We sell KF25 vacuum lines for forelines, gauges, vent valves and leak detectors, and we need our own centering ring with O-ring for the joints.
It lies between two flanges that a hinged clamp with a wing nut pulls together; flanges and clamps are supplied separately.

1. Volume: 50,000 a year.
2. Fit flanges to ISO 2861, size KF25. Each has a flat sealing face 40 mm outside, round a recess 26.2 mm in diameter and 2.5 mm deep. The pipe behind has a 24 mm bore.
3. Bring the two flange axes within 0.5 mm of each other.
4. With the joint closed, hold the flange faces 3.9 mm apart, within 0.05 mm, however hard the user tightens. The clamp gives 2 to 5 kN of axial force by hand.
5. Don't narrow the 24 mm pipe bore.
6. Before clamping, stay inside the flanges' 40 mm, so that the clamp can be closed round them.
7. Hold vacuum down to 1e-7 mbar with atmosphere outside. Helium leak below 1e-8 mbar l/s.
8. Work from -25 to 80 °C, including a mild bake-out, in air, nitrogen, argon, helium and pump oil vapour.
9. Handle as one item: nothing drops off while the user offers it up to a flange.
10. The user replaces a worn O-ring by hand, without tools, with a standard size that any seal dealer stocks.
11. Cost matters a great deal. This is a cheap consumable, but a leaking one costs us a customer.
12. The maker is a rubber seal company with a small turning shop. Its lathe has one spindle, and there is no labour to grip a part a second time.

The designer's answer:

## What the joint asks of a small ring

The product has three jobs: put two flanges on one axis, stop them 3.9 mm apart, and seal the gap. The loads are:

- **Clamping:** up to 5 kN axially. I let the stop carry all of it.
- **Atmosphere:** 0.1 N/mm² pushing the rubber inward, towards the pipe.
- **Handling:** the rubber must stay on the ring, yet come off by thumb.

Rubber alone can't hold a 3.9 mm gap from 2 to 5 kN. So a hard ring locates and stops the flanges, and an O-ring round it seals. The hard ring sits inside the rubber, where it also backs it against the atmosphere.

## Which standard O-ring fits a 3.9 mm gap

The gap and the 40 mm flange settle the seal. I size each option for about 2.4% stretch on its seat.

| Option | Result | Verdict |
|---|---|---|
| 3.53 mm cord | Thinner than the 3.9 mm gap, so never squeezed | Fails |
| 6.99 mm cord | Standard AS568 bores in this cord start at 113.67 mm, far outside the flange | Fails |
| 5.33 mm cord, 26.34 mm bore | Seat of 27.0 mm; leaves a stop face only about 0.4 mm wide on the flange | 5 kN puts about 147 N/mm² on the stop, three times the chosen size's |
| 5.33 mm cord, 29.51 mm bore | Seat of 30.2 mm; 40.8 mm outside | Outside the flange |
| 5.33 mm cord, 27.94 mm bore (AS568-320) | Seat of 28.6 mm; 39.2 mm outside | Chosen |

Stretched onto its seat, the cord thins to 5.33 × √(33.27/33.88) = 5.28 mm. Squeeze at metal contact is (5.28 − 3.9)/5.28 = 26%. Before that, the rubber stands 0.69 mm above each stop face, so it always touches first.

With a modulus of about 5.5 N/mm² for 70 Shore nitrile, the closing force is π × 33.9 × 5.28 × 5.5 × (1.25 × 0.26^1.5 + 50 × 0.26^6), or about 0.6 kN. Even a light 2 kN clamp should land the flanges on metal. This is an estimate to be tested.

## Keeping the rubber on without glue

| Option | Why it wins or loses |
|---|---|
| O-ring on a plain cylindrical rib | Nothing holds it at mid-height; it can creep off one side |
| Rubber bonded to the ring | Can't be replaced by hand from dealers' stock |
| O-ring snapped into a shallow concave groove | Held by its own tension, centred, removable; chosen |

The groove root is 28.6 mm, so the fitted stretch is 28.6/27.94 − 1 = 2.4%. If the moulded bore comes out 0.4 mm large, 0.26 mm of interference remains. The rib is 29.4 mm outside, so the groove is 0.4 mm deep and the O-ring stretches 5.2% to pass it. A groove radius of 2.65 mm cradles the 2.64 mm radius of the stretched cord.

The groove mouth is 2.8 mm wide. With a 0.2 mm chamfer on each rib corner, a 0.35 mm cylindrical land remains on either side. No knife edge faces the rubber.

## Lips that find the flange before the rubber does

A thin lip on each side of the rib enters a flange recess. ISO 2861 asks for 26 +0/−0.1 mm; I aim at the middle, 25.95 mm. Play is 0.25 mm on the diameter, so the two flange axes can differ by 0.25 mm, or 0.3 mm with the smallest lip.

Each lip is 2.05 mm high and stays 0.45 mm off the recess floor, so it never carries clamp load. Its end stands 1.36 mm beyond the rubber, so the flange starts on the lip before it meets the O-ring. Both edges are broken 0.1 mm; the outer break leads it in.

The root of each lip is relieved below the stop face. A plain 0.2 mm fillet there would reach 26.35 mm, past the 26.2 mm recess, and a sharp recess edge would ride on it, by 0.015 mm when centred and more when off-centre. So a 45° notch runs from the lip out to 26.6 mm, 0.18 mm deep. Its 0.1 mm root fillet meets the lip 0.325 − 0.1/tan 22.5° = 0.08 mm below the stop face, so the recess edge finds only straight lip. A 35° insert with a 0.1 mm nose, set nearly along the axis, cuts the near notch. The far notch needs an insert ground with a small hook of the same nose, which enters behind the rib and feeds back into its face.

The bore is 25 mm. At 24 mm, the play would push the ring's edge into the pipe's stream; at 25 mm it stays at least 0.35 mm outside. The price is a lip wall of only 0.475 mm.

## The stop under a hard-tightened clamp

The flat stop face ends at 29.0 mm, inside the rib's chamfer. The notch at the lip root ends at 26.6 mm, as does a 0.2 mm break on the recess edge, so contact starts there. The area is π/4 × (29.0² − 26.6²) = 105 mm², and 5 kN gives 48 N/mm².

Behind the groove the rib narrows to 1.8 mm, or 152 mm², with a mean stress of 33 N/mm². The load acts about 0.5 mm outside the middle of that waist, which raises the edge stress to about 33 × (1 + 6 × 0.5/1.8) = 88 N/mm². Aluminium 6061-T6 yields at about 240 N/mm². The mean stress shortens the rib by only 33/69,000 × 3.9 = 0.002 mm, so a rib turned to 3.9 ± 0.03 mm keeps the gap within 0.05 mm.

A plastic ring would creep under a clamp left tight for months, and the gap would close with it. Stainless steel would also work, but it costs more and turns more slowly, and none of the listed gases calls for it. The aluminium stays bare, because an anodic film is porous and holds water.

## Pieces and how this maker produces them

| Piece | Count | Material | Process | What it asks of the shape |
|---|---|---|---|---|
| Centering ring | 1 | Aluminium 6061-T6 | Turned from drawn tube, parted, tumbled, vacuum cleaned | All features reachable in one grip; groove radius larger than the insert's |
| O-ring | 1 | Nitrile rubber (NBR), 70 Shore A | Compression moulded, deflashed, washed and dried | Parting on the equator, away from both sealing bands |

Tube of 30 mm outside and 24 mm inside leaves 0.3 mm a side to clean up outside and 0.5 mm inside, with no drilling. Both lips with their notches, both stop faces and the groove are cut in one grip. That keeps them true to each other and suits the single spindle. At an estimated 0.7 minutes each, 50,000 rings take about 580 lathe hours.

The maker moulds rubber for a living, so it makes the O-ring too. At about 5 minutes a cure, one cavity would need over 4,000 press hours a year, so the production plate carries several. The mould is cut for the free size: a ring moulded at 28.6 mm would have no grip. Neither piece is bought finished.

## Assembly

1. Gauge the lip diameter and rib thickness; look over the groove.
2. Lay the clean ring on one lip, with gloves.
3. Push the O-ring down a smooth plastic cone and over the rib until it snaps into the groove.
4. Check that it is untwisted and stands out equally on both sides, then bag it.

## Check against the brief

| Need | Verdict |
|---|---|
| 1. 50,000 a year | Met on estimated cycle times: 580 lathe hours, and about 1,040 press hours with four cavities, each fit a one-shift year of some 1,800 |
| 2. KF25 fit | Met: lips of 25.95 mm in 26.2 mm, and 2.05 mm in 2.5 mm; the notches clear a sharp recess edge |
| 3. Axes within 0.5 mm | Met: 0.3 mm at worst |
| 4. Gap 3.9 ± 0.05 mm, 2 to 5 kN | Met by the stop: the rib is 3.9 ± 0.03 mm and shortens by 0.002 mm at 5 kN, and the lip root stays 0.08 mm below its face. The closing force is an estimate, to be tested |
| 5. 24 mm bore kept clear | Met: 25 mm |
| 6. Inside 40 mm before clamping | Met: 39.2 mm, or 39.4 mm with the thickest standard cord |
| 7. Vacuum and leak rate | Not shown for 1e-7 mbar or 1e-8 mbar l/s. With pure helium held outside, nitrile's handbook permeability gives roughly 5e-7 mbar l/s, over the limit; a short spray test ends before that gets through, so agree the test with the buyer. The nitrile's outgassing has to be worked out before release, and the joint is to be tested |
| 8. -25 to 80 °C, listed gases | Met by material at 80 °C, in the listed gases and in mineral pump oil vapour. Not shown at -25 °C, the lower limit of common nitrile: specify the compound's cold retraction and leak-test a cold joint |
| 9. Handles as one | Met: 2.4% stretch in a groove |
| 10. Standard O-ring, by hand | Met: AS568-320, rolled off by thumb |
| 11. Cheap | Not costed: tube, rubber, machine time, gauging and assembly must be priced before release |
| 12. One grip | Met: the hooked insert reaches the far notch, and a back-chamfering bar breaks the far bore edge before parting |

One more open point, then the trade-offs I accept:

- **Bulge.** Squeezed to 3.9 mm, the cord's 21.9 mm² spreads to about 6.45 mm wide, or 41.5 mm outside; the thickest standard cord, 5.46 mm, reaches 42.1 mm. The clamp must have room for that between the flange rims, so the buyer has to tell us its clear diameter there. If it is smaller, the clamp must change, as no other standard cord suits the gap. Also try it with the clamps in use.
- **Thin lips.** They dent if dropped, and a dented ring is scrap.
- **Vacuum only.** Inside pressure lifts the cord off its groove, so work well above atmosphere needs an extra outer ring.
- **Nitrile.** Halogens, ozone and oxygen plasma need another rubber, and halogens a stainless ring too.

design.py (build123d, millimetres) builds the pieces and their assembly, and ends with product, the parts list, where each made piece names the folder of its shop programs. Its other words: bodies: what moves as one, the first standing still; joins: how the copies of a body hold; order: each copy with the way it comes from, and how far; part_of: the larger machine; yearly: how many are made in a year; spec: the ratings, loads, sizes and flows of such a product.

FILE: design.py
from build123d import *


# Centering ring
BORE = 25
HEIGHT = 8  # the lower lip mirrors the upper one
LIP_D = 25.95  # ISO 2861 KF25: 26 +0/-0.1, in the flange's recess of 26.2 x 2.5
LIP_BREAK = 0.1  # on both edges of each lip
LIP_ROOT_R = 0.1  # at the bottom of the notch, below the stop face
NOTCH_D = 26.6  # a 45 degree notch from the lip to here clears a sharp recess edge
RIB_D = 29.4
RIB_T = 3.9  # ISO 2861 KF25: the flanges stop on the rib at 26% squeeze
RIB_BREAK = 0.2  # leads the O-ring over the rib
GROOVE_D = 28.6  # stretches the O-ring by 2.4%, so it still grips at its largest bore
GROOVE_R = 2.65  # cradles the stretched cord

# O-ring, moulded to AS568-320: its top and bottom seal on the faces of the KF25 flanges
O_RING_BORE = 27.94  # free size, smaller than the groove that it grips
CORD = 5.33
O_RING_D = O_RING_BORE + 2 * CORD  # 39.2 once stretched into the groove; drawn as it leaves the mould


def make_centering_ring():
    """A thin sleeve with a central rib, grooved for the O-ring. Origin in the middle."""
    with BuildPart() as ring:
        with BuildSketch(Plane.XZ) as section:
            with Locations((BORE / 2, 0)):
                Rectangle((LIP_D - BORE) / 2, HEIGHT, align=(Align.MIN, Align.CENTER))
                Rectangle((RIB_D - BORE) / 2, RIB_T, align=(Align.MIN, Align.CENTER))
            notch = (NOTCH_D - LIP_D) / 2
            with Locations((LIP_D / 2, RIB_T / 2), (LIP_D / 2, -RIB_T / 2)):
                Polygon((0, -notch), (notch, 0), (0, notch), align=None, mode=Mode.SUBTRACT)
            lip_roots = sorted(section.vertices().group_by(Axis.X)[1], key=lambda v: abs(v.Y))[:2]
            fillet(lip_roots, LIP_ROOT_R)
            levels = section.vertices().group_by(Axis.Y)
            chamfer(levels[0] + levels[-1], LIP_BREAK)
            chamfer(section.vertices().group_by(Axis.X)[-1], RIB_BREAK)
            with Locations((GROOVE_D / 2 + GROOVE_R, 0)):
                Circle(GROOVE_R, mode=Mode.SUBTRACT)
        revolve(axis=Axis.Z)
    return ring.part


def make_o_ring():
    """Nitrile, 70 Shore A, as moulded. It snaps over the rib; its interference with the groove is the stretch that holds it."""
    with BuildPart() as o_ring:
        Torus((O_RING_BORE + CORD) / 2, CORD / 2)
    return o_ring.part


if __name__ == "__main__":
    middle = Location((0, 0, HEIGHT / 2))
    assembly = Compound(children=[
        middle * make_centering_ring(),  # Centering ring-1
        middle * make_o_ring(),  # O-ring-1
    ])

product = {
    "name": "KF25 aluminium centering ring with O-ring",
    "yearly": 50000,
    "part_of": "KF25 vacuum line",
    "pieces": {
        "Centering ring": {"folder": "centering_ring", "material": "aluminium 6061-T6", "finish": "aluminium"},
        "O-ring": {"folder": "o_ring", "material": "rubber NBR", "finish": "black rubber"},
    },
    "bodies": {"ring": ["Centering ring-1", "O-ring-1"]},
    "joins": [["O-ring-1", "Centering ring-1", "snap"]],
    "order": [
        {"put": ["Centering ring-1"]},
        {"put": ["O-ring-1"], "from": [0, 0, 1], "travel": HEIGHT},
    ],
    "spec": {
        "size": [O_RING_D, O_RING_D, HEIGHT],
        "grams": 5,
        "mates": [
            ["Centering ring-1", "KF25 ring", [0, 0, (HEIGHT + RIB_T) / 2], [0, 0, 1]],
            ["Centering ring-1", "KF25 ring", [0, 0, (HEIGHT - RIB_T) / 2], [0, 0, -1]],
        ],
        "vacuum": ["Centering ring-1", "O-ring-1"],  # once clamped between the line's two flanges
        "wetted": ["Centering ring-1", "O-ring-1"],
        "meets": ["air", "N2", "Ar", "He"],
        "mbar": 1e-7,
        "bake_c": 80,
        "range_c": [-25, 80],  # the lower limit is that of common nitrile
    },
}
